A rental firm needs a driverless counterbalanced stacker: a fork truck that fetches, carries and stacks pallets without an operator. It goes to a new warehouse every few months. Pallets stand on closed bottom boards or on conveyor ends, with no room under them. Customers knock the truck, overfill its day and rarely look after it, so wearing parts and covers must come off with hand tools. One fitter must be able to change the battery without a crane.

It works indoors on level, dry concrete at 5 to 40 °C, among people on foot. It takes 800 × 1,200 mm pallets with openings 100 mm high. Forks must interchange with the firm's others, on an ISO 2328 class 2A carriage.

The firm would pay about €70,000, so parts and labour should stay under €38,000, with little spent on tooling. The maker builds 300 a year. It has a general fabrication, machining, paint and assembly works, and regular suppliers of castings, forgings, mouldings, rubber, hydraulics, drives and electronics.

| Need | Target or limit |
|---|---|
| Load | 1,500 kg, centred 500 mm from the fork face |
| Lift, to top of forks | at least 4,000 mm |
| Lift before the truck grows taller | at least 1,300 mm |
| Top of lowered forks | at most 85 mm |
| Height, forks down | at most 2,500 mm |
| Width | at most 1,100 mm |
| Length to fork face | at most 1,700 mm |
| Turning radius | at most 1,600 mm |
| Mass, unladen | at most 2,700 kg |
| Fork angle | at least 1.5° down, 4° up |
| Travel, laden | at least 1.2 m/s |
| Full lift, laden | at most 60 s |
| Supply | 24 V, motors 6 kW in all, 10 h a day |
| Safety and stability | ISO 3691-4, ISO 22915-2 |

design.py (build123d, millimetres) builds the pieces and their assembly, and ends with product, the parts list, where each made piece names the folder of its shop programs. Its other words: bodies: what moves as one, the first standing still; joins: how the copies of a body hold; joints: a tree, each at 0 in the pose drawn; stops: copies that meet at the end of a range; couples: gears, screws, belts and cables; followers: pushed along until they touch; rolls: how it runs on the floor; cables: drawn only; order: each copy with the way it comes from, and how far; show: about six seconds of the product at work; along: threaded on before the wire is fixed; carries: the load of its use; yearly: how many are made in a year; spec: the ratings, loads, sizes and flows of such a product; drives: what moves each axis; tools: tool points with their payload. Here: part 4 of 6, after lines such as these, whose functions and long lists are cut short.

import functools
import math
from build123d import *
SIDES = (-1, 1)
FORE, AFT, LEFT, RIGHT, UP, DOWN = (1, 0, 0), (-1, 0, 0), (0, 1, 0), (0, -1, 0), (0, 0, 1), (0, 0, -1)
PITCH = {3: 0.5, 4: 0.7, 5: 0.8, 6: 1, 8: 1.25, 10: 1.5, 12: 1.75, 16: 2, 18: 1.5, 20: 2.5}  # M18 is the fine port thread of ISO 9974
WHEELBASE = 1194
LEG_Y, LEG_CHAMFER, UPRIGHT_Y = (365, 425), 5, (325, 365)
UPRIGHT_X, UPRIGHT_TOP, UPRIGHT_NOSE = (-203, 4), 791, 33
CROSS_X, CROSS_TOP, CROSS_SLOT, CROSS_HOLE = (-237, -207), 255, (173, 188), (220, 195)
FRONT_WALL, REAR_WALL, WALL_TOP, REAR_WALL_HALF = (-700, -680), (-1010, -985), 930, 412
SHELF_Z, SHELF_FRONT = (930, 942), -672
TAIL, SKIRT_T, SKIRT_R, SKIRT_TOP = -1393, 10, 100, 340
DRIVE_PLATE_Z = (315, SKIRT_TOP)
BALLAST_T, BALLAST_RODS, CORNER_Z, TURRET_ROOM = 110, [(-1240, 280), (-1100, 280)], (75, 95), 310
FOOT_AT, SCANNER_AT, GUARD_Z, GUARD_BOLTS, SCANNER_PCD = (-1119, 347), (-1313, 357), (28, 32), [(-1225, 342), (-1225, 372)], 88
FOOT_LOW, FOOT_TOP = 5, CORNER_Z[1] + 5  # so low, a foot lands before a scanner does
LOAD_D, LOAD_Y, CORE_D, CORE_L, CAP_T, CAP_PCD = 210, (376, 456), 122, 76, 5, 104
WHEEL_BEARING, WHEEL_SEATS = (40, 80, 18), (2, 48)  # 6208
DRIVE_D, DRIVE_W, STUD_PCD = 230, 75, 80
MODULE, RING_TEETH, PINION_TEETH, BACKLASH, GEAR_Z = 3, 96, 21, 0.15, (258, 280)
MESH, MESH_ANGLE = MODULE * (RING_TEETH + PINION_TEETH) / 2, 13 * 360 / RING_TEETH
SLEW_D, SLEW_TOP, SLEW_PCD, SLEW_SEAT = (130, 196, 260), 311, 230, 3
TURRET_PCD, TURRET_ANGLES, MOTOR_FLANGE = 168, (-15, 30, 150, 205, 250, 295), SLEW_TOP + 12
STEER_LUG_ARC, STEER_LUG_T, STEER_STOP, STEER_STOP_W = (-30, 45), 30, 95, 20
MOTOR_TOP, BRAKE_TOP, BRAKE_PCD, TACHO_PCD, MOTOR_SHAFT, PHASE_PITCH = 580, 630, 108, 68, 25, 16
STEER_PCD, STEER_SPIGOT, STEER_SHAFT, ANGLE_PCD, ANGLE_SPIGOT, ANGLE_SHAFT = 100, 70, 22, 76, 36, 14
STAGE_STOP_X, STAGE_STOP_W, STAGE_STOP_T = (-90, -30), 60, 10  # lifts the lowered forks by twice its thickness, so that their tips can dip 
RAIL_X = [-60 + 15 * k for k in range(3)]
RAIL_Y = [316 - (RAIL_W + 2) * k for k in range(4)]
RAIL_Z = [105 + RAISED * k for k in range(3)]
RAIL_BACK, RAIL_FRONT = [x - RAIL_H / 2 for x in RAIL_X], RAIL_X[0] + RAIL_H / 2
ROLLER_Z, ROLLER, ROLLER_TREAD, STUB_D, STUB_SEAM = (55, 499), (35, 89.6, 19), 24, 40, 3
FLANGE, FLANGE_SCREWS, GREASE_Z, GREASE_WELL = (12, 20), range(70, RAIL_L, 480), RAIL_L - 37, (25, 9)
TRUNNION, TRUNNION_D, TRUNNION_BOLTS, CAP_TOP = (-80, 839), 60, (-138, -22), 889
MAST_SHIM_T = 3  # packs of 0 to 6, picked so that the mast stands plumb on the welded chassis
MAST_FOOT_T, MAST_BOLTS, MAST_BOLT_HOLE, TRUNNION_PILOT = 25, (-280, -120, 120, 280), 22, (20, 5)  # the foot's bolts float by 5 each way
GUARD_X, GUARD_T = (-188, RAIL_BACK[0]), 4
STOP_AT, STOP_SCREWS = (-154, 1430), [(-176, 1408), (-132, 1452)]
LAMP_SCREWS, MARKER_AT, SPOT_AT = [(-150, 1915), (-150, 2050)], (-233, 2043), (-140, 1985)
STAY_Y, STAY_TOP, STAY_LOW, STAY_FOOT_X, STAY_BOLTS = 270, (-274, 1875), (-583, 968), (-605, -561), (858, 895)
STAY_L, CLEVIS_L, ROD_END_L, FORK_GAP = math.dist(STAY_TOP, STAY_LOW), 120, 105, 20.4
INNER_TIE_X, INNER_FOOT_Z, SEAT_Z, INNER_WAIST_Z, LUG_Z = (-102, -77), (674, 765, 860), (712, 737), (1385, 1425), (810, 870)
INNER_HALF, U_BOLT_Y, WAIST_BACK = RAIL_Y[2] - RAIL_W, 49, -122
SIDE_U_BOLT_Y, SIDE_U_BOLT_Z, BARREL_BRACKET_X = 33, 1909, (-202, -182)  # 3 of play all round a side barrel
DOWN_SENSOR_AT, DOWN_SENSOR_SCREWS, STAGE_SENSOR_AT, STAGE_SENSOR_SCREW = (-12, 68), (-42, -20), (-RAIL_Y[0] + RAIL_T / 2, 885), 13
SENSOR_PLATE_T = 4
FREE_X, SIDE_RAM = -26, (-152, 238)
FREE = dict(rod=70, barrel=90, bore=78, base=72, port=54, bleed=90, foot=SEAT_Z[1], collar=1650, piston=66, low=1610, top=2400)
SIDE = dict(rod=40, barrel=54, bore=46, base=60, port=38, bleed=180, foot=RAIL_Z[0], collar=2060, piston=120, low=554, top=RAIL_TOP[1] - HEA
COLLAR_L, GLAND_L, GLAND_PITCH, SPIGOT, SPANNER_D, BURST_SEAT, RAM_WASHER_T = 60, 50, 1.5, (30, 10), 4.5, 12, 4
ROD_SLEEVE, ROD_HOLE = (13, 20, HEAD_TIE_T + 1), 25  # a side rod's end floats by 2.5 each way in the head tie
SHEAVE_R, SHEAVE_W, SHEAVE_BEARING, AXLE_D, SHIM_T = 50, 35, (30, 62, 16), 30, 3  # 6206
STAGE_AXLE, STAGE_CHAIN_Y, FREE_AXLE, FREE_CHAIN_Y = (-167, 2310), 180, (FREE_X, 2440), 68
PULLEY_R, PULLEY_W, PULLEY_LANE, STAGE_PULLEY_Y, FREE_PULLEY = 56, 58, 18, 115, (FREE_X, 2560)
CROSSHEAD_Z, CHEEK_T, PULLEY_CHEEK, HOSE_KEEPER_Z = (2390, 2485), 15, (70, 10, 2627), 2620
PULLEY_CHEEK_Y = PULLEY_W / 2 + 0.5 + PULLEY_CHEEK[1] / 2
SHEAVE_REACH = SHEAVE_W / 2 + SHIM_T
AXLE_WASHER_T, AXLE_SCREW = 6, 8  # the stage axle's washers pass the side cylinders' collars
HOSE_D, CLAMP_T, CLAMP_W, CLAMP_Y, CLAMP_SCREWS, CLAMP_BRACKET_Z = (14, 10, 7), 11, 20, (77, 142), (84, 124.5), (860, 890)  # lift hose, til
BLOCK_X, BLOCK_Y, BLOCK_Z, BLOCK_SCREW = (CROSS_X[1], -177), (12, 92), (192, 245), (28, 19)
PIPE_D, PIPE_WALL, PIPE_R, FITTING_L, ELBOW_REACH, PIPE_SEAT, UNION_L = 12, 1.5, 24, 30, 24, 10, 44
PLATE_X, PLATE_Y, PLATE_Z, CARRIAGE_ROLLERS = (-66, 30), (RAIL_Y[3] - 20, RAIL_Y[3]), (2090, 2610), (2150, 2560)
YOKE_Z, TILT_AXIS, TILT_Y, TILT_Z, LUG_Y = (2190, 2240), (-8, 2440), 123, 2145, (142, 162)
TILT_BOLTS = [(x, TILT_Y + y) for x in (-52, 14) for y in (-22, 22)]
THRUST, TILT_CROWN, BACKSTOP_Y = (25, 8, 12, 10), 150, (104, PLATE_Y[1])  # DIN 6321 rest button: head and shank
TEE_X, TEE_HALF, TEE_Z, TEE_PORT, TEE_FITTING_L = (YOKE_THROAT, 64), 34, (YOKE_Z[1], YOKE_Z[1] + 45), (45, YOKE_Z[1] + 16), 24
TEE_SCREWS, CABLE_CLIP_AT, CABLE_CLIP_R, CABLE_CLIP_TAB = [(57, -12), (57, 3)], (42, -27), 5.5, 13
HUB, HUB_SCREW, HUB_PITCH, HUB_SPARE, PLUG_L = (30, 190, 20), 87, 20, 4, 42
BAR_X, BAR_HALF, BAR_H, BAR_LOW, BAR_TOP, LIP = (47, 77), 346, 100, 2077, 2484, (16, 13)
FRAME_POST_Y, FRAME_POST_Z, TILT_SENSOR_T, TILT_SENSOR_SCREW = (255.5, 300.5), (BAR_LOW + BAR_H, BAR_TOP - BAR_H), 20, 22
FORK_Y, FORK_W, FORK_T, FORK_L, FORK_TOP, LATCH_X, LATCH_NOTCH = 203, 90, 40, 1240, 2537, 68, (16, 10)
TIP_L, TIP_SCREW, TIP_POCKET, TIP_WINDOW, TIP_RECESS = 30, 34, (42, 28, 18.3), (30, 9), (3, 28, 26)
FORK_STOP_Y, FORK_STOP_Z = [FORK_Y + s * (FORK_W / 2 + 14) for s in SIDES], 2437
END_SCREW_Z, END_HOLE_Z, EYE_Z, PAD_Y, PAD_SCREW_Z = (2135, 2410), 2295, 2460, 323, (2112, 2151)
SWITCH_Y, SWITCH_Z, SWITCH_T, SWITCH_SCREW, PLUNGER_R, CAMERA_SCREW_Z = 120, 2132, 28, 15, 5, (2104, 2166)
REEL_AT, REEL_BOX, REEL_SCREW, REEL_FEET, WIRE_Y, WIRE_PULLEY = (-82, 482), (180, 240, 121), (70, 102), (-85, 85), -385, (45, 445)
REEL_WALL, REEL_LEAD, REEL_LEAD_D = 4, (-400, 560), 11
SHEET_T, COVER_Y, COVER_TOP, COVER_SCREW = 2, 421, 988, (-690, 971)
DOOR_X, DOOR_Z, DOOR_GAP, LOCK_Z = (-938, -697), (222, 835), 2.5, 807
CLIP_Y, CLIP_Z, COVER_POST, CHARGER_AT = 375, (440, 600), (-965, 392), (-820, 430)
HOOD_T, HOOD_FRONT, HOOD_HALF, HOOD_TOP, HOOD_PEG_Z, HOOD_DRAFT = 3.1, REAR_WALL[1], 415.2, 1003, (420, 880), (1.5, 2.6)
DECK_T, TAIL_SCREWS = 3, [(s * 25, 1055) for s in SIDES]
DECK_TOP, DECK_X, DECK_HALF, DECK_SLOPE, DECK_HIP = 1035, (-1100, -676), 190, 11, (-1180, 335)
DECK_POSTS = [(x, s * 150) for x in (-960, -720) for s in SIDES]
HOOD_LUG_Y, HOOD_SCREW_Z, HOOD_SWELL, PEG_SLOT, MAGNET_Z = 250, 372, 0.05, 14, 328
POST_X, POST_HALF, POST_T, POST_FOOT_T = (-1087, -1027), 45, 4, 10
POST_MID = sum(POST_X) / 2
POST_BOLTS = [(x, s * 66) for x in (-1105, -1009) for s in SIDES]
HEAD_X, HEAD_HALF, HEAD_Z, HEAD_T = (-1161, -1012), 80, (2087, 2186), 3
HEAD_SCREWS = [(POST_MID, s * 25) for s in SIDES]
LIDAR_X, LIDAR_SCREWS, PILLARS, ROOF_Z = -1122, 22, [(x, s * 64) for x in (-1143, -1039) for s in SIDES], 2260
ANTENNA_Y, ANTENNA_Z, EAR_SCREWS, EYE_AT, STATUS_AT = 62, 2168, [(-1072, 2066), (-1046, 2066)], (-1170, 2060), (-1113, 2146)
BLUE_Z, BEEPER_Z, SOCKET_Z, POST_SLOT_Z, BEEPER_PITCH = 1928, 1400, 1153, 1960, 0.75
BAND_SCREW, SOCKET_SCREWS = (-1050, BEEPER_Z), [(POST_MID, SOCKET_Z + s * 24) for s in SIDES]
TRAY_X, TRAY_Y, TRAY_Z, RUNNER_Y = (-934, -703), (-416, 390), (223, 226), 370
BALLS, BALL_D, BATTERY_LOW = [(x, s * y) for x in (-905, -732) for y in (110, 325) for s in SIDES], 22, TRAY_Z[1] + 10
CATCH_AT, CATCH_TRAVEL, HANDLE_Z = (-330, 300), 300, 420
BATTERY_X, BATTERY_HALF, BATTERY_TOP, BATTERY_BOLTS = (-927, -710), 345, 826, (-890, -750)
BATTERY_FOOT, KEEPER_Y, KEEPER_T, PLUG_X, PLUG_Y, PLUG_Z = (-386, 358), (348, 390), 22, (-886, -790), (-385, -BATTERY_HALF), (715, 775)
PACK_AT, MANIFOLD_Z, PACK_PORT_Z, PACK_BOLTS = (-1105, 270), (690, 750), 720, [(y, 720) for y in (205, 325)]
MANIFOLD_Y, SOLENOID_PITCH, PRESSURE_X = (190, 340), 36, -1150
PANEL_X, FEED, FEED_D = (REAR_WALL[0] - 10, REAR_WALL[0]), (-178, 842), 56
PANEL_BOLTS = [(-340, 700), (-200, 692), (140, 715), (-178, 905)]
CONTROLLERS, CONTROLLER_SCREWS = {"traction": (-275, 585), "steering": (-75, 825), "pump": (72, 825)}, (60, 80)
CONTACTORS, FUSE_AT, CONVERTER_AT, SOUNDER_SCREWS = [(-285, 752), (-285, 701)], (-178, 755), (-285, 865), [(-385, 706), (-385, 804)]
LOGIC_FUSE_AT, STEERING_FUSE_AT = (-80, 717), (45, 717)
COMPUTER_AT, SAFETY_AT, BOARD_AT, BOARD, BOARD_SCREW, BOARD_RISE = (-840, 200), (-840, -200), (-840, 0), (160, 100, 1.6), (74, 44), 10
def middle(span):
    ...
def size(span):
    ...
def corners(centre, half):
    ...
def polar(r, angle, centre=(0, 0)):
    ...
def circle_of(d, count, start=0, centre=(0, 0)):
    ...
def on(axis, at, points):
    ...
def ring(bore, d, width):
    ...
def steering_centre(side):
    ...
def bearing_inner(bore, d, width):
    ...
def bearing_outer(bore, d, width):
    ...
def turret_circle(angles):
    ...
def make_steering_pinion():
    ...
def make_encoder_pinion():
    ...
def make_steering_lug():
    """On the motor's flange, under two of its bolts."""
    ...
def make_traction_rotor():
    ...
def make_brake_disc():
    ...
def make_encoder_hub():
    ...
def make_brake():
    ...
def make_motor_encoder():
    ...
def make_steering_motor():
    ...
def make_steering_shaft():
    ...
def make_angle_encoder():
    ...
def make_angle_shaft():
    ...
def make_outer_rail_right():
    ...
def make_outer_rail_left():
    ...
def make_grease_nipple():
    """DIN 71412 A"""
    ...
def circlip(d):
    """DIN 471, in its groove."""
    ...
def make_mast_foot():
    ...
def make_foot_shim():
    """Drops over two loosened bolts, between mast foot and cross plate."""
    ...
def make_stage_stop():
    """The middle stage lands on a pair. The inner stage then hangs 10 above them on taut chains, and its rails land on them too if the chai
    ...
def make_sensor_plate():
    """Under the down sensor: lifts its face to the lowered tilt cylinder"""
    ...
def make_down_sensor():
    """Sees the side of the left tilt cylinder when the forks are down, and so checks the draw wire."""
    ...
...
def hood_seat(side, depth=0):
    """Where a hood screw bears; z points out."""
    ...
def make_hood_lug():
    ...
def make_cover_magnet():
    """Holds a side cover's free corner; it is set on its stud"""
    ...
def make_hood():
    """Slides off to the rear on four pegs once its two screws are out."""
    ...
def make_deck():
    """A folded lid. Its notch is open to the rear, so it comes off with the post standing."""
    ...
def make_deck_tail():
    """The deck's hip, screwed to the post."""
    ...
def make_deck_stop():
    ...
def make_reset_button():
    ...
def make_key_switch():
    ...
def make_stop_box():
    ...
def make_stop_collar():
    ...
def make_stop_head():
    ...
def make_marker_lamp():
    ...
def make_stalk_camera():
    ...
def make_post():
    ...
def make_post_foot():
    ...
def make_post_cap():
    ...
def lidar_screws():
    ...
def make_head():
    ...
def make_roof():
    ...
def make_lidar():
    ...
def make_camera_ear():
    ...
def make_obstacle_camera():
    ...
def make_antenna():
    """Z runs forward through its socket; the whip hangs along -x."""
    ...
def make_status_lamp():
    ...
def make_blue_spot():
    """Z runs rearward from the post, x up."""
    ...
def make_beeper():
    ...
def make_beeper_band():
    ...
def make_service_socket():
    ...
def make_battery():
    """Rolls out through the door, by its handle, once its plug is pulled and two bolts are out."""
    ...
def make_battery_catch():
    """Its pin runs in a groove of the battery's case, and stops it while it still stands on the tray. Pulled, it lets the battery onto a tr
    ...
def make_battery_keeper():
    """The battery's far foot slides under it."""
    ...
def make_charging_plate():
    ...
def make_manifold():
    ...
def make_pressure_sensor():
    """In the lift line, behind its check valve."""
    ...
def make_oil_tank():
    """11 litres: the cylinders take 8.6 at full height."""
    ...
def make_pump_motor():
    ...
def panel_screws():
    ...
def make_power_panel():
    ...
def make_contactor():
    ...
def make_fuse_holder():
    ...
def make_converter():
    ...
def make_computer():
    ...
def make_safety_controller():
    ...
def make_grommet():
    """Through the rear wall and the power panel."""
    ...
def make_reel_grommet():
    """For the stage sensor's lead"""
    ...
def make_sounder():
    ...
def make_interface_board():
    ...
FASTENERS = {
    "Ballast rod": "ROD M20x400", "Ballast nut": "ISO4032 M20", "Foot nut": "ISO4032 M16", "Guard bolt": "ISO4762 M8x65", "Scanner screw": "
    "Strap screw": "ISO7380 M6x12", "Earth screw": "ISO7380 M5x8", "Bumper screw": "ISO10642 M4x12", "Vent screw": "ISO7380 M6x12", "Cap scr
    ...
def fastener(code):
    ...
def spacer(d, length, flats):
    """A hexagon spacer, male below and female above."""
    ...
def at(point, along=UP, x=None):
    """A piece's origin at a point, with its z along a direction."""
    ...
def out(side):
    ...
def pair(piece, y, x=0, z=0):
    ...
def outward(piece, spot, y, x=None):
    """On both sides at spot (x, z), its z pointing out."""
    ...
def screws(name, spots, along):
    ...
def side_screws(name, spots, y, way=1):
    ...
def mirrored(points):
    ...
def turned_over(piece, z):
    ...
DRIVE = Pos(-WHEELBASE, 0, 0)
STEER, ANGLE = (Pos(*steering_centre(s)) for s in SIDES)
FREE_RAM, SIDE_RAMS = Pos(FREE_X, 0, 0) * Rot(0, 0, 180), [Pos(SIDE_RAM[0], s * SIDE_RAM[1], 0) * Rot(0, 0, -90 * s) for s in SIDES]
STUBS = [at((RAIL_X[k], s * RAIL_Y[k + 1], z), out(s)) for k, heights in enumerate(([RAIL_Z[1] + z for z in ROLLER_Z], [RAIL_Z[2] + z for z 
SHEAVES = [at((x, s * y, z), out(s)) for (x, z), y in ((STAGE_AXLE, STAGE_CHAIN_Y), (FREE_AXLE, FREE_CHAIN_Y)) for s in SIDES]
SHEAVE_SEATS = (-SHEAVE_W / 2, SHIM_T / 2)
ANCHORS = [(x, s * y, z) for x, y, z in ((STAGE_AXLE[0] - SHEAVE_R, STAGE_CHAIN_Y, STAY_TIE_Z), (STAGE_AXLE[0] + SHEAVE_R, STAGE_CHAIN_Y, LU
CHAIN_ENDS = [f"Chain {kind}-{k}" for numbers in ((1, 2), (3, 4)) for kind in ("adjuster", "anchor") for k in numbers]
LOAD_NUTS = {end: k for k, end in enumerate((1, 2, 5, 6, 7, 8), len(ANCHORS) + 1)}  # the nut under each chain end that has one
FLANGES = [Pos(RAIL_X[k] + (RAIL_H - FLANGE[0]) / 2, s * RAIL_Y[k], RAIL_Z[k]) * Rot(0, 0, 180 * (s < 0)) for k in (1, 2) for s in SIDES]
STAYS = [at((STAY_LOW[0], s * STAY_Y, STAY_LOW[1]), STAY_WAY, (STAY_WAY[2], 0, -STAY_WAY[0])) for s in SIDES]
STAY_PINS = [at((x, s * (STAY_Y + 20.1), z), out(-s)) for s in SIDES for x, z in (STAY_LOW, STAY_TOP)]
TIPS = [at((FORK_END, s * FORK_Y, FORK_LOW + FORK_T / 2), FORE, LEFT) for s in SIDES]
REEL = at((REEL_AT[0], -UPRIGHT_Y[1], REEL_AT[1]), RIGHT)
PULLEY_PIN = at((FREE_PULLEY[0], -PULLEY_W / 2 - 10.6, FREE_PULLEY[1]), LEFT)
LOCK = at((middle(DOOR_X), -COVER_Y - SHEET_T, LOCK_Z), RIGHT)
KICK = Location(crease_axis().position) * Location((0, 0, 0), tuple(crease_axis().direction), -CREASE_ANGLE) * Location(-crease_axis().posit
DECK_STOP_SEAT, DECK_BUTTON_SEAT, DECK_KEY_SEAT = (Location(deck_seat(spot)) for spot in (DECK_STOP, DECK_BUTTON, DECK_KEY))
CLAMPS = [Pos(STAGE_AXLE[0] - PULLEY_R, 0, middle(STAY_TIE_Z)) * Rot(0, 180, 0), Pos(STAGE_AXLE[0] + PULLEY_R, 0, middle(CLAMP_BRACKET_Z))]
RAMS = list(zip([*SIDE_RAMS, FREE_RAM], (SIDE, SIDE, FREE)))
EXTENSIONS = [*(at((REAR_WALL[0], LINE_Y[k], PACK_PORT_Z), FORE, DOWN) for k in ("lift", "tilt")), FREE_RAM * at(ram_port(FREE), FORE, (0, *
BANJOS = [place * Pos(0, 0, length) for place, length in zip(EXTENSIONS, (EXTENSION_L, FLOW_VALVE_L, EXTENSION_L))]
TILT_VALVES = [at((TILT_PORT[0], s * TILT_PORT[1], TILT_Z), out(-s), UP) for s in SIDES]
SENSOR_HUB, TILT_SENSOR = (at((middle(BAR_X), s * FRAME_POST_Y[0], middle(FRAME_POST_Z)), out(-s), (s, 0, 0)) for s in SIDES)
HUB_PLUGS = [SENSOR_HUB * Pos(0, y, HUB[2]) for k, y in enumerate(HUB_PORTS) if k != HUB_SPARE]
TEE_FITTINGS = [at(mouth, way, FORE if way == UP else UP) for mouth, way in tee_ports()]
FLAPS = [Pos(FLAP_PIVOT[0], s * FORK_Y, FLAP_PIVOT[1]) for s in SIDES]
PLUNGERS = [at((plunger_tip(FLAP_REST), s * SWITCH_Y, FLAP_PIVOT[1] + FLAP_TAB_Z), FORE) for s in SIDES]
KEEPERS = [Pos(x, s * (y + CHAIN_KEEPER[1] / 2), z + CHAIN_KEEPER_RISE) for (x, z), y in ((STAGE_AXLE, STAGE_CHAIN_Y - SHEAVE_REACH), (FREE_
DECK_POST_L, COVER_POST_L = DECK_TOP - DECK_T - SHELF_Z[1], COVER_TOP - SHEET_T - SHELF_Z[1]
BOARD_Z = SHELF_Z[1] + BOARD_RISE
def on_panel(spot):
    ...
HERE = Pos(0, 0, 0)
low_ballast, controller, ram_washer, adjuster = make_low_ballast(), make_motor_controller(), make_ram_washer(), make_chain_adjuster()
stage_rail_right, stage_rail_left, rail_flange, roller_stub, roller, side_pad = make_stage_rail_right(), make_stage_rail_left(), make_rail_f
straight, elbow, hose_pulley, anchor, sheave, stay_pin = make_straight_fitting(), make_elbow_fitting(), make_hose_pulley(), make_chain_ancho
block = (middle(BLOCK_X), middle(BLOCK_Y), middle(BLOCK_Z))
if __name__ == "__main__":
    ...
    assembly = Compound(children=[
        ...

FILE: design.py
        DRIVE * make_traction_rotor(),  # Traction rotor-1
        DRIVE * make_brake(),  # Brake-1
        DRIVE * make_brake_disc(),  # Brake disc-1
        DRIVE * make_motor_encoder(),  # Motor encoder-1
        DRIVE * make_encoder_hub(),  # Encoder hub-1
        DRIVE * Pos(0, 0, MOTOR_FLANGE) * Rot(0, 0, STEER_LUG_ARC[0]) * make_steering_lug(),  # Steering lug-1
        *screws("Lug bolt", [(*polar(TURRET_PCD / 2, a, (-WHEELBASE, 0)), MOTOR_FLANGE + STEER_LUG_T) for a in TURRET_ANGLES[:2]], UP),  # Lug bolt
        *screws("Turret bolt", [(*polar(TURRET_PCD / 2, a, (-WHEELBASE, 0)), MOTOR_FLANGE) for a in TURRET_ANGLES[2:]], UP),  # Turret bolt
        *screws("Slew bolt", on("z", SKIRT_TOP, circle_of(SLEW_PCD, 8, 22.5, (-WHEELBASE, 0))), UP),  # Slew bolt
        *screws("Brake screw", on("z", BRAKE_TOP, circle_of(BRAKE_PCD, 3, 0, (-WHEELBASE, 0))), UP),  # Brake screw
        *screws("Tacho screw", on("z", BRAKE_TOP + 3, circle_of(TACHO_PCD, 2, 90, (-WHEELBASE, 0))), UP),  # Tacho screw
        STEER * make_steering_motor(),  # Steering motor-1
        STEER * Rot(0, 0, -MESH_ANGLE) * make_steering_shaft(),  # Steering shaft-1
        STEER * Pos(0, 0, GEAR_Z[0]) * Rot(0, 0, -MESH_ANGLE) * make_steering_pinion(),  # Steering pinion-1
        STEER * Pos(0, 0, GEAR_Z[0] - 3) * ring(8.4, 32, 3),  # Pinion washer-1
        *screws("Pinion screw", [(*steering_centre(-1), GEAR_Z[0] - 3)], DOWN),  # Pinion screw
        *screws("Steering bolt", on("z", SKIRT_TOP + 10, circle_of(STEER_PCD, 4, 0, steering_centre(-1))), UP),  # Steering bolt
        ANGLE * make_angle_encoder(),  # Angle encoder-1
        ANGLE * Rot(0, 0, MESH_ANGLE) * make_angle_shaft(),  # Angle shaft-1
        ANGLE * Pos(0, 0, GEAR_Z[0]) * Rot(0, 0, MESH_ANGLE) * make_encoder_pinion(),  # Encoder pinion-1
        ANGLE * Pos(0, 0, GEAR_Z[0] - 1.5) * ring(5.3, 20, 1.5),  # Encoder pinion washer-1
        *screws("Encoder pinion screw", [(*steering_centre(1), GEAR_Z[0] - 1.5)], DOWN),  # Encoder pinion screw
        *screws("Angle screw", on("z", SKIRT_TOP + 10, circle_of(ANGLE_PCD, 4, 0, steering_centre(1))), UP),  # Angle screw

        HERE * make_mast_foot(),  # Mast foot-1
        *pair(make_stage_stop(), RAIL_Y[1] - STAGE_STOP_W / 2),  # Stage stop
        Pos(RAIL_X[0], -RAIL_Y[0], RAIL_Z[0]) * make_outer_rail_right(),  # Outer rail right-1
        Pos(RAIL_X[0], RAIL_Y[0], RAIL_Z[0]) * Rot(0, 0, 180) * make_outer_rail_left(),  # Outer rail left-1
        *outward(make_grease_nipple(), (RAIL_X[0], RAIL_Z[0] + GREASE_Z), RAIL_Y[0] - GREASE_WELL[1]),  # Grease nipple
        HERE * make_top_tie(),  # Top tie-1
        HERE * make_stay_tie(),  # Stay tie-1
        *pair(make_stay_lug(), STAY_Y),  # Stay lug
        *pair(make_barrel_bracket(), SIDE_RAM[1]),  # Barrel bracket
        *outward(make_trunnion(), TRUNNION, RAIL_Y[0]),  # Trunnion
        *pair(make_cable_guard(), RAIL_Y[0] - GUARD_T / 2),  # Cable guard
        *pair(make_rail_pad(), RAIL_Y[0] + 5),  # Rail pad
        *turned_over(make_trunnion_shim(), UPRIGHT_TOP + MAST_SHIM_T / 2),  # Trunnion shim
        *pair(make_trunnion_block(), middle(UPRIGHT_Y)),  # Trunnion block
        *pair(make_trunnion_cap(), middle(UPRIGHT_Y)),  # Trunnion cap
        *screws("Trunnion bolt", on("z", CAP_TOP - 17, mirrored([(x, middle(UPRIGHT_Y)) for x in TRUNNION_BOLTS])), UP),  # Trunnion bolt
        *pair(make_foot_shim(), middle(MAST_BOLTS[2:]), CROSS_X[1], RAIL_Z[0] - MAST_FOOT_T / 2),  # Foot shim
        *[at((CROSS_X[0], y, RAIL_Z[0] - MAST_FOOT_T / 2), AFT) * ram_washer for y in MAST_BOLTS],  # Mast washer
        *screws("Mast bolt", [(CROSS_X[0] - RAM_WASHER_T, y, RAIL_Z[0] - MAST_FOOT_T / 2) for y in MAST_BOLTS], AFT),  # Mast bolt
        Pos(*DOWN_SENSOR_AT, RAIL_Z[0]) * make_sensor_plate(),  # Sensor plate-1
        Pos(*DOWN_SENSOR_AT, RAIL_Z[0] + SENSOR_PLATE_T) * make_down_sensor(),  # Down sensor-1
        *screws("Sensor screw", [(DOWN_SENSOR_AT[0], DOWN_SENSOR_AT[1] + y, RAIL_Z[0] + SENSOR_PLATE_T + 25) for y in DOWN_SENSOR_SCREWS], UP),  # Sensor screw
        Pos(RAIL_FRONT, *STAGE_SENSOR_AT) * make_stage_sensor(),  # Stage sensor-1
        *screws("Sensor screw", [(RAIL_FRONT + 24, STAGE_SENSOR_AT[0], STAGE_SENSOR_AT[1] + s * STAGE_SENSOR_SCREW) for s in SIDES], FORE),  # Sensor screw
        *outward(make_stop_box(), STOP_AT, RAIL_Y[0]),  # Stop box
        *outward(make_stop_collar(), STOP_AT, RAIL_Y[0] + 60),  # Stop collar
        *outward(make_stop_head(), STOP_AT, RAIL_Y[0] + 60),  # Stop head
        *side_screws("Stop box screw", STOP_SCREWS, RAIL_Y[0] - GUARD_T, -1),  # Stop box screw
        *pair(make_lamp_plate(), RAIL_Y[0] + 1.5),  # Lamp plate
        *side_screws("Lamp screw", LAMP_SCREWS, RAIL_Y[0] + 3),  # Lamp screw
        *outward(make_marker_lamp(), MARKER_AT, RAIL_Y[0] + 3),  # Marker lamp
        *outward(make_stalk_camera(), SPOT_AT, RAIL_Y[0] + 3),  # Stalk camera
        *side_screws("Lamp nut", [MARKER_AT], RAIL_Y[0], -1),  # Lamp nut
        *side_screws("Lamp nut", [SPOT_AT], RAIL_Y[0] - GUARD_T, -1),  # Lamp nut
        *pair(make_stay_foot(), STAY_Y),  # Stay foot
        *screws("Stay bolt", [(STAY_FOOT_X[1] - 13, s * STAY_Y, z) for s in SIDES for z in STAY_BOLTS], FORE),  # Stay bolt
        *[place * make_stay_rod() for place in STAYS],  # Stay rod
        *[place * make_rod_end() for place in STAYS],  # Rod end
        *[place * Pos(0, 0, STAY_L) * make_clevis() for place in STAYS],  # Clevis
        *[place * copy for place in STAYS for copy in screws("Stay nut", [(0, 0, ROD_END_L)], DOWN)],  # Stay nut
        *[place * stay_pin for place in STAY_PINS],  # Stay pin
        *[place * Pos(0, 0, 40.2) * circlip(20) for place in STAY_PINS],  # Stay clip

        *[Pos(RAIL_X[k], -RAIL_Y[k], RAIL_Z[k]) * stage_rail_right for k in (1, 2)],  # Stage rail right
        *[Pos(RAIL_X[k], RAIL_Y[k], RAIL_Z[k]) * Rot(0, 0, 180) * stage_rail_left for k in (1, 2)],  # Stage rail left
        *[place * rail_flange for place in FLANGES],  # Rail flange
        *[place * copy for place in FLANGES for copy in screws("Flange screw", [(0, FLANGE[1] - 0.1, z) for z in FLANGE_SCREWS], LEFT)],  # Flange screw
        *[place * roller_stub for place in STUBS],  # Roller stub
        *[place * Pos(0, 0, 3) * roller for place in STUBS],  # Roller
        *[place * Pos(0, 0, 3 + ROLLER[2]) * circlip(ROLLER[0]) for place in STUBS],  # Roller clip
        *[place * Pos(0, 0, 7 + ROLLER[2]) * ring(15, 21, 0.5) for place in STUBS],  # Pad shim
        *[place * Pos(0, 0, 7.5 + ROLLER[2]) * side_pad for place in STUBS],  # Side pad
        HERE * make_low_tie(),  # Low tie-1
        HERE * make_head_tie(),  # Head tie-1
        *pair(make_sheave_cheek(), STAGE_CHAIN_Y - SHEAVE_REACH - CHEEK_T / 2),  # Sheave cheek
        HERE * make_inner_foot(),  # Inner foot-1
        HERE * make_ram_seat(),  # Ram seat-1
        *pair(make_seat_gusset(), 32),  # Seat gusset
        *turned_over(make_chain_lug(), middle(LUG_Z)),  # Chain lug
        HERE * make_inner_waist(),  # Inner waist-1
        *[Pos(middle(INNER_TIE_X), 0, 0) * Rot(0, 0, 180 * (s < 0)) * make_waist_gusset() for s in SIDES],  # Waist gusset
        HERE * make_inner_top(),  # Inner top-1
        *pair(make_carriage_stop(), middle(PLATE_Y) - 6),  # Carriage stop
        Pos(FREE_X, 0, middle(INNER_WAIST_Z)) * make_u_bolt(),  # U-bolt-1
        *screws("U-bolt nut", [(WAIST_BACK, s * U_BOLT_Y, middle(INNER_WAIST_Z)) for s in SIDES], AFT),  # U-bolt nut
        *pair(make_side_u_bolt(), SIDE_RAM[1], SIDE_RAM[0], SIDE_U_BOLT_Z),  # Side U-bolt
        *[copy for x, way in zip(BARREL_BRACKET_X, (AFT, FORE)) for copy in screws("Side U-bolt nut", [(x, s * SIDE_RAM[1] + e * SIDE_U_BOLT_Y, SIDE_U_BOLT_Z) for s in SIDES for e in SIDES], way)],  # Side U-bolt nut
        HERE * make_clamp_bracket(),  # Clamp bracket-1
        *[place * Rot(0, angle, 0) * make_hose_clamp() for place in CLAMPS for angle in (0, 180)],  # Hose clamp
        *[place * copy for place in CLAMPS for copy in screws("Clamp screw", [(-CLAMP_T, y, 0) for y in CLAMP_SCREWS], AFT)],  # Clamp screw

        FREE_RAM * make_free_base(),  # Free base-1
        FREE_RAM * make_free_barrel(),  # Free barrel-1
        FREE_RAM * make_free_collar(),  # Free collar-1
        FREE_RAM * make_free_gland(),  # Free gland-1
        FREE_RAM * make_free_rod(),  # Free rod-1
        FREE_RAM * make_free_piston(),  # Free piston-1
        FREE_RAM * ram_seal(FREE, (-15, -9)),  # Free rod seal-1
        FREE_RAM * ram_seal(FREE, (4, 8)),  # Free wiper-1
        FREE_RAM * piston_seal(FREE),  # Free piston seal-1
        FREE_RAM * o_ring(FREE),  # Free O-ring-1
        FREE_RAM * guide_ring(*rod_ring(FREE)),  # Free rod ring-1
        FREE_RAM * guide_ring(*piston_ring(FREE)),  # Free piston ring-1
        *[place * make_side_base() for place in SIDE_RAMS],  # Side base
        *[place * make_side_barrel() for place in SIDE_RAMS],  # Side barrel
        *[place * make_side_collar() for place in SIDE_RAMS],  # Side collar
        *[place * make_side_gland() for place in SIDE_RAMS],  # Side gland
        *[place * make_side_rod() for place in SIDE_RAMS],  # Side rod
        *[place * make_side_piston() for place in SIDE_RAMS],  # Side piston
        *[place * Pos(0, 0, SIDE["low"]) * make_stop_tube() for place in SIDE_RAMS],  # Stop tube
        *[place * ram_seal(SIDE, (-15, -9)) for place in SIDE_RAMS],  # Side rod seal
        *[place * ram_seal(SIDE, (4, 8)) for place in SIDE_RAMS],  # Side wiper
        *[place * piston_seal(SIDE) for place in SIDE_RAMS],  # Side piston seal
        *[place * o_ring(SIDE) for place in SIDE_RAMS],  # Side O-ring
        *[place * guide_ring(*rod_ring(SIDE)) for place in SIDE_RAMS],  # Side rod ring
        *[place * guide_ring(*piston_ring(SIDE)) for place in SIDE_RAMS],  # Side piston ring
        *[place * Pos(0, 0, c["foot"] - MAST_FOOT_T - RAM_WASHER_T) * ram_washer for place, c in RAMS],  # Ram washer
        *[place * copy for place, c in RAMS for copy in screws("Ram bolt", [(0, 0, c["foot"] - MAST_FOOT_T - RAM_WASHER_T)], DOWN)],  # Ram bolt
        *[place * at(ram_port(c), FORE) * Pos(0, 0, -BURST_SEAT) * make_burst_valve() for place, c in RAMS],  # Burst valve
        *[place * Location(ram_bleed(c)) * make_bleed_screw() for place, c in RAMS],  # Bleed screw

        *[place * Pos(0, 0, SIDE["top"]) * make_rod_sleeve() for place in SIDE_RAMS],  # Rod sleeve
        *[place * Pos(0, 0, SIDE["top"] + ROD_SLEEVE[2]) * ram_washer for place in SIDE_RAMS],  # Ram washer
        *screws("Rod bolt", on("z", SIDE["top"] + ROD_SLEEVE[2] + RAM_WASHER_T, mirrored([SIDE_RAM])), UP),  # Rod bolt
        *[place * at(ram_port(SIDE), FORE, UP) * elbow for place in SIDE_RAMS],  # Elbow
        *[at((block[0], y, block[2]), out(s), UP) * elbow for s, y in zip(SIDES, BLOCK_Y)],  # Elbow
        *[at((*block[:2], z), way) * straight for z, way in zip(BLOCK_Z, (DOWN, UP))],  # Fitting
        *[place * make_port_extension() for place in EXTENSIONS[::2]],  # Port extension
        EXTENSIONS[1] * make_flow_valve(),  # Flow valve-1
        *[place * make_banjo() for place in BANJOS],  # Banjo
        HERE * make_hose_bend(),  # Hose bend-1
        HERE * make_valve_block(),  # Valve block-1
        *screws("Block screw", [(BLOCK_X[1], block[1] + s * BLOCK_SCREW[0], block[2] + BLOCK_SCREW[1]) for s in SIDES], FORE),  # Block screw
        HERE * make_riser_pipe(),  # Riser pipe-1
        Pos(*pipe_route(0)[-1]) * Pos(0, 0, -PIPE_SEAT) * make_union(),  # Union-1
        HERE * make_branch_pipe_right(),  # Branch pipe right-1
        HERE * make_branch_pipe_left(),  # Branch pipe left-1

        HERE * make_crosshead(),  # Crosshead-1
        *pair(make_pulley_cheek(), PULLEY_CHEEK_Y),  # Pulley cheek
        Pos(FREE_X + PULLEY_CHEEK[0] / 2, 0, HOSE_KEEPER_Z) * make_hose_keeper(),  # Hose keeper-1
        *screws("Hose keeper screw", [(FREE_X + PULLEY_CHEEK[0] / 2 + 3, s * PULLEY_CHEEK_Y, HOSE_KEEPER_Z) for s in SIDES], FORE),  # Hose keeper screw
        *[place * make_chain_keeper() for place in KEEPERS],  # Chain keeper
        *screws("Crosshead bolt", [(FREE_X, 0, CROSSHEAD_Z[1])], UP),  # Crosshead bolt
        at((STAGE_AXLE[0], 0, STAGE_AXLE[1]), LEFT) * make_stage_axle(),  # Stage axle-1
        at((FREE_AXLE[0], 0, FREE_AXLE[1]), LEFT, UP) * make_free_axle(),  # Free axle-1
        *[place * sheave for place in SHEAVES],  # Sheave
        *[place * Pos(0, 0, z) * bearing_inner(*SHEAVE_BEARING) for z in SHEAVE_SEATS for place in SHEAVES],  # Sheave bearing inner
        *[place * Pos(0, 0, z) * bearing_outer(*SHEAVE_BEARING) for z in SHEAVE_SEATS for place in SHEAVES],  # Sheave bearing outer
        *[place * Pos(0, 0, z - SHIM_T) * ring(AXLE_D + 0.1, 39, SHIM_T) for z in SHEAVE_SEATS for place in SHEAVES],  # Shim
        *[place * Pos(0, 0, SHEAVE_W / 2) * make_axle_washer() for place in SHEAVES],  # Axle washer
        *[place * copy for place in SHEAVES for copy in screws("Axle screw", [(0, 0, SHEAVE_W / 2 + AXLE_WASHER_T - 0.1)], UP)],  # Axle screw
        *[at((x, y, z), LEFT) * hose_pulley for (x, z), y in ((STAGE_AXLE, STAGE_PULLEY_Y), (FREE_PULLEY, 0))],  # Hose pulley
        at((STAGE_AXLE[0], STAGE_PULLEY_Y - PULLEY_W / 2 - 0.3, STAGE_AXLE[1]), RIGHT) * make_shaft_collar(),  # Shaft collar-1
        *screws("Collar screw", [(STAGE_AXLE[0] - 23, STAGE_PULLEY_Y - PULLEY_W / 2 - 8.3, STAGE_AXLE[1])], AFT),  # Collar screw
        PULLEY_PIN * make_pulley_pin(),  # Pulley pin-1
        PULLEY_PIN * Pos(0, 0, PULLEY_W + 21.2) * circlip(AXLE_D),  # Pin clip-1
        *[Pos(x, y, z[1]) * adjuster for (x, y, z), name in zip(ANCHORS, CHAIN_ENDS) if "adjuster" in name],  # Chain adjuster
        *[Pos(x, y, z[1]) * anchor for (x, y, z), name in zip(ANCHORS, CHAIN_ENDS) if "anchor" in name],  # Chain anchor
        *[at((x, y, z[1]), UP, LEFT) * fastener(FASTENERS["Anchor nut"]) for x, y, z in ANCHORS],  # Anchor nut
        *[at((x, y, z[0]), DOWN, LEFT) * fastener(FASTENERS["Anchor nut"]) for k, (x, y, z) in enumerate(ANCHORS, 1) if k in LOAD_NUTS],  # Anchor nut

        *pair(make_roller_plate(), middle(PLATE_Y)),  # Roller plate
        HERE * make_yoke(),  # Yoke-1
        *turned_over(make_tilt_cylinder(), TILT_Z),  # Tilt cylinder
        *[place * make_tilt_valve() for place in TILT_VALVES],  # Tilt valve
        *[at((BAR_X[0] - THRUST[1], s * TILT_Y, TILT_Z), FORE) * make_tilt_ram() for s in SIDES],  # Tilt ram
        *[at((BAR_X[0], s * TILT_Y, TILT_Z), AFT) * make_thrust_pad() for s in SIDES],  # Thrust pad
        *pair(make_backstop(), middle(BACKSTOP_Y)),  # Backstop
        *screws("Tilt bolt", on("z", YOKE_Z[1], mirrored(TILT_BOLTS)), UP),  # Tilt bolt
        HERE * make_hose_tee(),  # Hose tee-1
        *[place * make_tee_fitting() for place in TEE_FITTINGS],  # Tee fitting
        *screws("Tee screw", on("z", TEE_Z[1], TEE_SCREWS), UP),  # Tee screw
        Pos(*CABLE_CLIP_AT, TEE_Z[1]) * make_cable_clip(),  # Cable clip-1
        *screws("Cable clip screw", [(CABLE_CLIP_AT[0] + CABLE_CLIP_TAB, CABLE_CLIP_AT[1], TEE_Z[1] + 2)], UP),  # Cable clip screw
        HERE * make_upper_bar(),  # Upper bar-1
        HERE * make_lower_bar(),  # Lower bar-1
        *turned_over(make_frame_post(), middle(FRAME_POST_Z)),  # Frame post
        TILT_SENSOR * make_tilt_sensor(),  # Tilt sensor-1
        *[TILT_SENSOR * copy for copy in screws("Tilt sensor screw", [(0, s * TILT_SENSOR_SCREW, TILT_SENSOR_T) for s in SIDES], UP)],  # Tilt sensor screw
        SENSOR_HUB * make_sensor_hub(),  # Sensor hub-1
        *[SENSOR_HUB * copy for copy in screws("Hub screw", [(0, s * HUB_SCREW, HUB[2]) for s in SIDES], UP)],  # Hub screw
        *[place * make_hub_plug() for place in HUB_PLUGS],  # Hub plug
        *pair(make_tilt_lug(), middle(LUG_Y)),  # Tilt lug
        *outward(ring(AXLE_D + 0.04, AXLE_D + 4, size(LUG_Y)), TILT_AXIS, LUG_Y[0]),  # Tilt bush
        *outward(ring(AXLE_D + 0.1, 42, 1.8), TILT_AXIS, LUG_Y[1] + 0.1),  # Thrust washer
        *outward(make_tilt_pin(), TILT_AXIS, LUG_Y[0] - 0.3),  # Tilt pin
        *outward(circlip(AXLE_D), TILT_AXIS, PLATE_Y[1] + 0.1),  # Pin clip
        *pair(make_fork(), FORK_Y),  # Fork
        FLAPS[0] * Rot(0, -FLAP_REST, 0) * make_pallet_flap_right(),  # Pallet flap right-1
        FLAPS[1] * Rot(0, -FLAP_REST, 0) * make_pallet_flap_left(),  # Pallet flap left-1
        *[place * copy for place in FLAPS for copy in outward(make_flap_screw(), (0, 0), FORK_W / 2)],  # Flap screw
        *pair(make_latch_pin(), FORK_Y, LATCH_X, FORK_TOP),  # Latch pin
        *[place * make_tip_housing() for place in TIPS],  # Tip housing
        *[place * make_tip_sensor() for place in TIPS],  # Tip sensor
        *[place * copy for place in TIPS for copy in screws("Tip screw", [(s * TIP_SCREW, 0, TIP_L - 7) for s in SIDES], UP)],  # Tip screw
        *pair(make_end_plate(), BAR_HALF + 6),  # End plate
        *side_screws("End screw", [(middle(BAR_X) + 2, z) for z in END_SCREW_Z], BAR_HALF + 12),  # End screw
        *[copy for y in FORK_STOP_Y for copy in pair(make_fork_stop(), y, BAR_X[1], FORK_STOP_Z)],  # Fork stop
        *screws("Fork stop screw", [(BAR_X[1] + 20, s * y, FORK_STOP_Z) for y in FORK_STOP_Y for s in SIDES], FORE),  # Fork stop screw
        *pair(make_bar_pad(), PAD_Y, BAR_X[1]),  # Bar pad
        *screws("Pad screw", [(BAR_X[1] + 8, s * PAD_Y, z) for s in SIDES for z in PAD_SCREW_Z], FORE),  # Pad screw
        *pair(make_pallet_switch(), SWITCH_Y, BAR_X[1], SWITCH_Z),  # Pallet switch
        *[place * make_switch_plunger() for place in PLUNGERS],  # Switch plunger
        *screws("Switch screw", [(BAR_X[1] + SWITCH_T, s * SWITCH_Y + e * SWITCH_SCREW, SWITCH_Z) for s in SIDES for e in SIDES], FORE),  # Switch screw
        Pos(BAR_X[1], 0, 0) * make_pallet_camera(),  # Pallet camera-1
        *screws("Camera screw", [(BAR_X[1] + 25, 0, z) for z in CAMERA_SCREW_Z], FORE),  # Camera screw
        at((middle(BAR_X) + 2, -BAR_HALF - 12, EYE_Z), RIGHT) * make_wire_eye(),  # Wire eye-1
        REEL * make_height_encoder(),  # Height encoder-1
        REEL * make_reel_box(),  # Reel box-1
        at((REEL_AT[0] + REEL_BOX[0] / 2, *REEL_LEAD), AFT) * make_reel_grommet(),  # Reel grommet-1
        REEL * Pos(0, 0, REEL_BOX[2]) * make_reel_lid(),  # Reel lid-1
        *[REEL * copy for copy in screws("Reel foot screw", [(0, y, 6) for y in REEL_FEET], UP)],  # Reel foot screw
        *[REEL * copy for copy in screws("Reel bolt", on("z", REEL_BOX[2] + 4, corners((0, 0), REEL_SCREW)), UP)],  # Reel bolt
        at((REEL_AT[0] + REEL_BOX[0] / 2, WIRE_Y - 30, WIRE_PULLEY[1]), FORE, DOWN) * make_wire_pulley(),  # Wire pulley-1

        HERE * make_battery(),  # Battery-1
        *screws("Battery bolt", [(x, -RUNNER_Y, BATTERY_LOW + 5) for x in BATTERY_BOLTS], UP),  # Battery bolt
        HERE * make_battery_keeper(),  # Battery keeper-1
        at((FRONT_WALL[1], *CATCH_AT), FORE) * make_battery_catch(),  # Battery catch-1
        *screws("Keeper bolt", [(x, RUNNER_Y, TRAY_Z[1] + KEEPER_T) for x in BATTERY_BOLTS], UP),  # Keeper bolt
        HERE * make_manifold(),  # Manifold-1
        at((PRESSURE_X, MANIFOLD_Y[0], PACK_PORT_Z), RIGHT) * make_pressure_sensor(),  # Pressure sensor-1
        HERE * make_oil_tank(),  # Oil tank-1
        Pos(*PACK_AT) * make_pump_motor(),  # Pump motor-1
        *screws("Pack bolt", on("x", REAR_WALL[1], PACK_BOLTS), FORE),  # Pack bolt
        HERE * make_power_panel(),  # Power panel-1
        *screws("Panel bolt", on("x", PANEL_X[0], PANEL_BOLTS), AFT),  # Panel bolt
        on_panel(CONTROLLERS["traction"]) * controller,  # Traction controller-1
        on_panel(CONTROLLERS["steering"]) * controller,  # Steering controller-1
        on_panel(CONTROLLERS["pump"]) * controller,  # Pump controller-1
        *screws("Controller screw", on("x", PANEL_X[0] - 5, [p for spot in CONTROLLERS.values() for p in corners(spot, CONTROLLER_SCREWS)]), AFT),  # Controller screw
        at((PANEL_X[0], *FEED), FORE) * make_grommet(),  # Grommet-1
        *[on_panel(spot) * make_contactor() for spot in CONTACTORS],  # Contactor
        on_panel(FUSE_AT) * make_fuse_holder(),  # Main fuse-1
        on_panel(LOGIC_FUSE_AT) * Rot(0, 0, 90) * make_fuse_holder(),  # Logic fuse-1
        on_panel(STEERING_FUSE_AT) * Rot(0, 0, 90) * make_fuse_holder(),  # Steering fuse-1
        on_panel(CONVERTER_AT) * make_converter(),  # Converter-1
        *screws("Unit screw", on("x", PANEL_X[0] - 5, panel_screws()), AFT),  # Unit screw
        HERE * make_sounder(),  # Sounder-1
        *screws("Sounder screw", on("x", REAR_WALL[0] - 4, SOUNDER_SCREWS), AFT),  # Sounder screw
        Pos(*COMPUTER_AT, SHELF_Z[1]) * make_computer(),  # Computer-1
        Pos(*SAFETY_AT, SHELF_Z[1]) * make_safety_controller(),  # Safety controller-1
        *screws("Shelf screw", on("z", SHELF_Z[1] + 5, [*corners(COMPUTER_AT, (100, 55)), *corners(SAFETY_AT, (68, 35))]), UP),  # Shelf screw
        *[Pos(*p, SHELF_Z[1]) * spacer(3, BOARD_RISE, 5.5) for p in corners(BOARD_AT, BOARD_SCREW)],  # Board spacer
        Pos(*BOARD_AT, BOARD_Z) * make_interface_board(),  # Interface board-1
        *screws("Board screw", on("z", BOARD_Z + BOARD[2], corners(BOARD_AT, BOARD_SCREW)), UP),  # Board screw

        HERE * make_hood(),  # Hood-1
        *side_screws("Hood peg", [(middle(REAR_WALL), z) for z in HOOD_PEG_Z], REAR_WALL_HALF),  # Hood peg
        *pair(make_hood_lug(), HOOD_LUG_Y),  # Hood lug
        *[Location(hood_seat(s).offset(HOOD_SWELL)) * ring(6.4, 18, 1.6) for s in SIDES],  # Hood washer
        *[Location(hood_seat(s).offset(HOOD_SWELL + 1.6)) * fastener(FASTENERS["Hood screw"]) for s in SIDES],  # Hood screw
        *outward(make_cover_magnet(), (middle(REAR_WALL), MAGNET_Z), COVER_Y),  # Cover magnet
        *side_screws("Magnet nut", [(middle(REAR_WALL), MAGNET_Z)], REAR_WALL_HALF),  # Magnet nut
        HERE * make_side_cover_right(),  # Side cover right-1
        HERE * make_side_cover_left(),  # Side cover left-1
        *[Pos(FRONT_WALL[1], s * COVER_Y, middle(CLIP_Z)) * Rot(180 * (s < 0), 0, 0) * make_cover_clip() for s in SIDES],  # Cover clip
        *screws("Clip screw", [(FRONT_WALL[1] + SHEET_T, s * CLIP_Y, z) for s in SIDES for z in CLIP_Z], FORE),  # Clip screw
        *side_screws("Cover screw", [COVER_SCREW], COVER_Y + SHEET_T),  # Cover screw
        *pair(spacer(6, COVER_POST_L, 10), COVER_POST[1], COVER_POST[0], SHELF_Z[1]),  # Cover spacer
        *screws("Cover top screw", on("z", COVER_TOP, mirrored([COVER_POST])), UP),  # Cover top screw
        *[Pos(x + s * 3, -COVER_Y, 0) * make_door_stop() for s, x in zip(SIDES, DOOR_X)],  # Door stop
        HERE * make_door(),  # Door-1
        KICK * make_door_hook(),  # Door hook-1
        LOCK * make_door_lock(),  # Door lock-1
        LOCK * Pos(0, 0, -SHEET_T) * make_lock_cam(),  # Lock cam-1
        at((CHARGER_AT[0], COVER_Y + SHEET_T, CHARGER_AT[1]), LEFT) * make_charging_plate(),  # Charging plate-1
        *screws("Charger screw", on("y", COVER_Y, corners(CHARGER_AT, (65, 20))), RIGHT),  # Charger screw
        *[Pos(*p, SHELF_Z[1]) * spacer(6, DECK_POST_L, 10) for p in DECK_POSTS],  # Deck spacer
        HERE * make_deck(),  # Deck-1
        *screws("Deck screw", on("z", DECK_TOP, DECK_POSTS), UP),  # Deck screw
        HERE * make_deck_tail(),  # Deck tail-1
        *screws("Tail screw", on("x", POST_X[0] - DECK_T, TAIL_SCREWS), AFT),  # Tail screw
        DECK_STOP_SEAT * make_deck_stop(),  # Deck stop button-1
        DECK_STOP_SEAT * Pos(0, 0, -DECK_T - 6) * ring(22, 29, 6),  # Stop button nut-1
        DECK_BUTTON_SEAT * make_reset_button(),  # Reset button-1
        DECK_BUTTON_SEAT * Pos(0, 0, -DECK_T - 4) * ring(16, 22, 4),  # Reset button nut-1
        DECK_KEY_SEAT * make_key_switch(),  # Key switch-1
        DECK_KEY_SEAT * Pos(0, 0, -DECK_T - 6) * ring(22, 29, 6),  # Key switch nut-1

        HERE * make_post(),  # Post-1
        HERE * make_post_foot(),  # Post foot-1
        HERE * make_post_cap(),  # Post cap-1
        *screws("Post bolt", on("z", SHELF_Z[1] + POST_FOOT_T, POST_BOLTS), UP),  # Post bolt
        HERE * make_head(),  # Head-1
        *screws("Head screw", on("z", HEAD_Z[1], HEAD_SCREWS), UP),  # Head screw
        Pos(LIDAR_X, 0, HEAD_Z[1]) * make_lidar(),  # Lidar-1
        *screws("Lidar screw", on("z", HEAD_Z[1] - HEAD_T, lidar_screws()), DOWN),  # Lidar screw
        *[Pos(*p, HEAD_Z[1]) * spacer(4, ROOF_Z - HEAD_Z[1], 7) for p in PILLARS],  # Pillar
        *screws("Pillar nut", on("z", HEAD_Z[1] - HEAD_T, PILLARS), DOWN),  # Pillar nut
        HERE * make_roof(),  # Roof-1
        *screws("Roof screw", on("z", ROOF_Z + SHEET_T, PILLARS), UP),  # Roof screw
        *[at((HEAD_X[1], s * ANTENNA_Y, ANTENNA_Z), FORE) * make_antenna() for s in SIDES],  # Antenna
        at((STATUS_AT[0], -HEAD_HALF, STATUS_AT[1]), RIGHT) * make_status_lamp(),  # Status lamp-1
        *screws("Head nut", [(HEAD_X[1] - HEAD_T, s * ANTENNA_Y, ANTENNA_Z) for s in SIDES], AFT),  # Head nut
        *screws("Head nut", on("y", HEAD_T - HEAD_HALF, [STATUS_AT]), LEFT),  # Head nut
        *pair(make_camera_ear(), POST_HALF + HEAD_T / 2),  # Camera ear
        *side_screws("Ear screw", EAR_SCREWS, POST_HALF + HEAD_T),  # Ear screw
        Pos(EYE_AT[0], 0, EYE_AT[1]) * Rot(0, -35, 0) * make_obstacle_camera(),  # Obstacle camera-1
        *side_screws("Eye screw", [EYE_AT], POST_HALF + HEAD_T),  # Eye screw
        at((POST_X[0], 0, BLUE_Z), AFT) * make_blue_spot(),  # Blue spot-1
        *screws("Spot nut", [(POST_X[0] + POST_T, 0, BLUE_Z)], FORE),  # Spot nut
        HERE * make_beeper_band(),  # Beeper band-1
        *side_screws("Band screw", [BAND_SCREW], POST_HALF + SHEET_T),  # Band screw
        at((POST_X[0] - SHEET_T, 0, BEEPER_Z), AFT) * make_beeper(),  # Beeper-1
        at((POST_MID, -POST_HALF, SOCKET_Z), RIGHT) * make_service_socket(),  # Service socket-1
        *screws("Socket screw", on("y", -POST_HALF - 3, SOCKET_SCREWS), RIGHT),  # Socket screw
    ])


# The product


def n(name, first=1, last=None):
    """Copies 1 to first of a piece, or first to last."""
    return [f"{name}-{k}" for k in (range(first, last + 1) if last else range(1, first + 1))]


def copies(names, *numbers):
    return [f"{name}-{k}" for name in names.split(", ") for k in numbers or (1,)]


def made(material, finish, names, **words):
    return {name: {"folder": name.lower().replace(" ", "_").replace("-", "_"), "material": material, "finish": finish, **words} for name in names.split(", ")}


def bought(what, material, finish, grams, **words):
    """grams: the mass of each piece that is sold under this name."""
    return {name: {"bought": what, "material": material, "finish": finish, "grams": g, **words} for name, g in grams.items()}


def threads(male, d, spots, along, length, pitch=None):
    return [{"male": male, "d": d, "pitch": pitch or PITCH[d], "from": list(p), "to": [a + length * b for a, b in zip(p, along)]} for p in spots]


def stud(d, length, pitch=None):
    return threads(True, d, [(0, 0, 0)], DOWN, length, pitch)


def gland_thread(c, male):
    return threads(male, c["bore"] + 8, [(0, 0, c["collar"] - 4 * male)], DOWN, 21 - 2 * male, GLAND_PITCH)


def joined(how, pairs):
    return [[a, b, how] for a, others in pairs for b in others]


def put(names, way, travel):
    return {"put": names, "from": list(way), "travel": travel}


def put_via(names, *moves):
    return {"put": names, "path": [list(m) for m in moves]}


def put_pair(names, travel, way=1):
    """Copy 1 from the right and copy 2 from the left; way -1 from the middle."""
    return [put(copies(names, k), out(way * s), travel) for k, s in zip((1, 2), SIDES)]


def put_halves(name, count, travel, way=1):
    return [put(n(name, 1 + k * count // 2, (k + 1) * count // 2), out(way * s), travel) for k, s in enumerate(SIDES)]


def group(name, *steps):
    return {"group": name, "steps": list(steps)}


def first(*names):
    return {"put": list(names)}


S355, S235, DC01, C45, ALLOY, SHAFT, ALU, POM = "structural steel S355", "mild steel S235", "steel DC01", "steel C45", "alloy steel 42CrMo4", "hardened shaft steel", "aluminium 6061-T6", "acetal (POM)"
BLACK, CHARCOAL, SILVER, WHITE, ZINC, PLASTIC = "#17171a paint", "#2b2c30 paint", "#b4b6b9 paint", "#f0f0f0 paint", "zinc steel", "black plastic"

PIECES = {
    **made(S235, CHARCOAL, "Slab, Skirt, Tray, Runner, Shelf, Fender, Low ballast, Top ballast, Reel box, Reel lid, Post, Post foot, Post cap, Hood lug, Battery keeper"),
    **made(S355, CHARCOAL, "Leg, Upright, Cross plate, Rear wall, Drive plate, Steering stop, Steering lug, Trunnion block, Trunnion cap"),
    **made(S355, BLACK, "Front wall, Stay seat, Scanner block"),
    **made(S355, BLACK, "Corner plate", threads=[t for d, spots in ((20, BALLAST_RODS), (16, [FOOT_AT]), (8, GUARD_BOLTS)) for t in threads(False, d, on("z", -size(CORNER_Z) / 2, spots), UP, size(CORNER_Z))]),
    **made(S355, BLACK, "Anti-tip foot", threads=threads(True, 16, [(0, 0, FOOT_TOP)], DOWN, 75)),
    **made(S235, BLACK, "Vent frame, Scanner guard, Wheel cap, Cable guard, Rail pad, Stay rod, End plate, Fork stop, Bar pad"),

    **made(S355, "steel", "Stub axle", threads=threads(True, 35, [(0, 0, LOAD_Y[0] - UPRIGHT_Y[1] + WHEEL_SEATS[1] + WHEEL_BEARING[2] + 2.5)], UP, 7, 1.5)),
    **made(S355, BLACK, "Wheel core"),
    **made(S235, "steel", "Wheel spacer, Stop tube"),
    **made(S235, "blackened steel", "Trunnion shim, Foot shim, Rod sleeve, Sensor plate"),
    **made(ALLOY, "blackened steel", "Ring gear, Steering pinion, Encoder pinion"),
    **made(S355, BLACK, "Mast foot, Stage stop, Outer rail right, Outer rail left, Top tie, Stay tie, Stay lug, Barrel bracket, Trunnion, Stage rail right, Stage rail left, Rail flange, Roller stub, Low tie, Head tie, Sheave cheek, Chain keeper"),
    **made(S355, BLACK, "Inner foot, Ram seat, Seat gusset, Chain lug, Inner waist, Waist gusset, Inner top, Carriage stop, Crosshead, Pulley cheek, Clamp bracket, Backstop"),
    **made(S355, BLACK, "Free base, Free barrel, Side base, Side barrel, Roller plate, Yoke, Upper bar, Lower bar, Frame post, Tilt lug"),
    **{name: words for c, size_name in ((FREE, "Free"), (SIDE, "Side")) for name, words in {
        **made(S355, BLACK, f"{size_name} collar", threads=gland_thread(c, False)),
        **made("cast iron", "blackened steel", f"{size_name} gland", threads=gland_thread(c, True)),
        **made(SHAFT, "chrome", f"{size_name} rod", threads=threads(False, 20, [(0, 0, c["low"])], UP, 30)),
        **made("cast iron", "steel", f"{size_name} piston", threads=threads(True, 20, [(0, 0, c["low"] + 5)], UP, 20)),
        **bought(f"rod seal {c['rod']} x {c['rod'] + 6} x 6, polyurethane", "TPU", "blue plastic", {f"{size_name} rod seal": 5}),
        **bought(f"piston seal {c['bore']} x {c['bore'] - 8} x 6, polyurethane", "TPU", "blue plastic", {f"{size_name} piston seal": 5}),
        **bought(f"wiper {c['rod']} x {c['rod'] + 6} x 4", "rubber NBR", "black rubber", {f"{size_name} wiper": 3}),
        **bought(f"guide ring {c['rod']} x {c['rod'] + 3} x 10, split, PTFE with bronze", "PTFE", "brown plastic", {f"{size_name} rod ring": 8}, flexible=True),
        **bought(f"guide ring {c['bore']} x {c['bore'] - 3} x 10, split, PTFE with bronze", "PTFE", "brown plastic", {f"{size_name} piston ring": 8}, flexible=True),
        **bought(f"O-ring {c['bore'] + 0.5} x 2, NBR 90", "rubber NBR", "black rubber", {f"{size_name} O-ring": 1}),
    }.items()},
    **made(S355, ZINC, "Stay foot, Valve block, Hose tee, Axle washer"),
    **made(S235, ZINC, "Riser pipe, Branch pipe right, Branch pipe left"),
    **made(C45, ZINC, "Stay pin, Pulley pin, Tilt pin"),
    **made(C45, "blackened steel", "Sheave"),
    **made(SHAFT, "steel", "Stage axle, Free axle"),
    **made(POM, PLASTIC, "Hose pulley, Side pad, Hose clamp"),
    **made("rubber EPDM", "black rubber", "Hose grommet, Cable grommet"),
    **made(ALU, "aluminium", "Tip housing"),
    **made("aluminium 5052-H32", "aluminium", "Power panel"),
    **made(DC01, WHITE, "Lamp plate"),
    **made(DC01, SILVER, "Side cover right, Side cover left, Door, Door stop, Door hook, Cover clip"),
    **made(DC01, BLACK, "Deck, Deck tail, Head, Roof, Camera ear, Beeper band, Hose keeper, Pallet flap right, Pallet flap left"),
    **made("ABS", "white plastic", "Hood"),
    **made("FR4", "green", "Interface board"),
    **{name: {"bought": code} for name, code in FASTENERS.items()},
    **{name: {"bought": FASTENERS[name], "finish": ZINC} for name in ("Cap screw", "Earth screw", "Pad screw", "Switch screw", "Tip screw", "Stay bolt", "Block screw", "Cover screw", "Cover top screw", "Hood screw", "Hose keeper screw")},
    "Foot nut": {"bought": FASTENERS["Foot nut"], "finish": "blackened steel"},

    **bought("press-on tyre 210 x 80 x 122, Vulkollan 95 Shore A on a steel band, 1800 kg", "steel", "#4a4038 plastic", {"Load tyre": 3200}),
    **bought("ball bearing 6208-2RS", "steel", "steel", {"Wheel bearing inner": 130, "Wheel bearing outer": 240}),
    **bought("ball bearing 6206-2RS", "steel", "steel", {"Sheave bearing inner": 70, "Sheave bearing outer": 130}),
    **bought("self-locking shaft nut KMK7, M35 x 1.5", "steel", "steel", {"Wheel nut": 70}, threads=threads(False, 35, [(0, 0, 0)], UP, 9, 1.5)),
    **bought("drive wheel 230 x 75, polyurethane on iron, 1400 kg", "cast iron", "#4a4038 plastic", {"Drive rim": 4200, "Drive tyre": 1400}),
    **{name: {**words, "threads": tapped} for tapped, name, words in (
        (tapped, name, {"bought": "helical-bevel gearbox 28.4:1, 500 Nm, in oil", "material": "cast iron", "finish": finish, "grams": grams}) for name, grams, finish, tapped in (
            ("Gearbox case", 17000, CHARCOAL, threads(False, 10, on("z", GEAR_Z[0], turret_circle(TURRET_ANGLES)), DOWN, 20)),
            ("Gearbox input", 400, "steel", []),
            ("Gearbox layshaft", 1600, "steel", []),
            ("Gearbox hub", 4300, "steel", threads(True, 12, on("z", 15, circle_of(STUD_PCD, 5)), DOWN, 28))))},
    **bought("four-point slewing bearing 130 x 260, sealed", "steel", "steel", {"Slewing inner ring": 3900}),
    **bought("four-point slewing bearing 130 x 260, sealed", "steel", "steel", {"Slewing outer ring": 5100}, threads=threads(False, 10, on("z", DRIVE_PLATE_Z[0] + SLEW_SEAT, circle_of(SLEW_PCD, 8, 22.5)), DOWN, 34)),
    **bought("AC traction motor 24 V 2.5 kW, 3250 rpm", "aluminium", "aluminium", {"Traction stator": 16000}, threads=threads(False, 6, on("z", MOTOR_TOP, circle_of(BRAKE_PCD, 3)), DOWN, 14)),
    **bought("AC traction motor 24 V 2.5 kW, 3250 rpm", "steel", "steel", {"Traction rotor": 7500}),
    # The brake gives 454 Nm at the wheel: under the gearbox's 500, and twice what holds the laden truck on a slope of 5%.
    **bought("spring-applied brake 24 V 30 W, 16 Nm", "steel", ZINC, {"Brake": 3300}, threads=threads(False, 4, on("z", BRAKE_TOP, circle_of(TACHO_PCD, 2, 90)), DOWN, 10)),
    **bought("spring-applied brake 24 V 30 W, 16 Nm", "steel", "steel", {"Brake disc": 400}),
    **bought("safety encoder 24 V, sine and cosine, keyed hollow shaft 25", "aluminium", PLASTIC, {"Motor encoder": 180}),
    **bought("safety encoder 24 V, sine and cosine, keyed hollow shaft 25", "steel", "steel", {"Encoder hub": 100}),
    **bought("servo motor 24 V 0.5 kW with planetary gearbox, 60 Nm", "aluminium", BLACK, {"Steering motor": 6200}),
    **bought("servo motor 24 V 0.5 kW with planetary gearbox, 60 Nm", "steel", "steel", {"Steering shaft": 400}, threads=threads(False, 8, [(0, 0, GEAR_Z[0] + 0.5)], UP, 18.5)),
    **bought("multiturn absolute encoder 24 V, CANopen safety", "aluminium", "aluminium", {"Angle encoder": 450}),
    **bought("multiturn absolute encoder 24 V, CANopen safety", "steel", "steel", {"Angle shaft": 200}, threads=threads(False, 5, [(0, 0, GEAR_Z[0] + 0.5)], UP, 18.5)),
    **bought("washer 8.4 x 32 x 3", "steel", ZINC, {"Pinion washer": 18}),
    **bought("washer DIN 9021 6.4 x 18 x 1.6", "steel", ZINC, {"Hood washer": 2.8}),
    **bought("rubber grommet for a hole of 56", "rubber EPDM", "black rubber", {"Grommet": 20}),
    **bought("push-in rubber grommet for a hole of 11", "rubber EPDM", "black rubber", {"Reel grommet": 1}),
    **bought("washer 5.3 x 20 x 1.5", "steel", ZINC, {"Encoder pinion washer": 4}),
    **bought("washer DIN 440 13.5 x 44 x 4", "steel", ZINC, {"Ram washer": 43, "Mast washer": 43}),
    **bought("slotted spring pin ISO 8752 10 x 32", "spring steel", "blackened steel", {"Turret pin": 12}),
    **bought("grease nipple DIN 71412 A M6", "steel", ZINC, {"Grease nipple": 2}, threads=stud(6, 5.5)),
    **bought("bearing spacer ring 30 x 39 x 3", "steel", "steel", {"Shim": 11}),
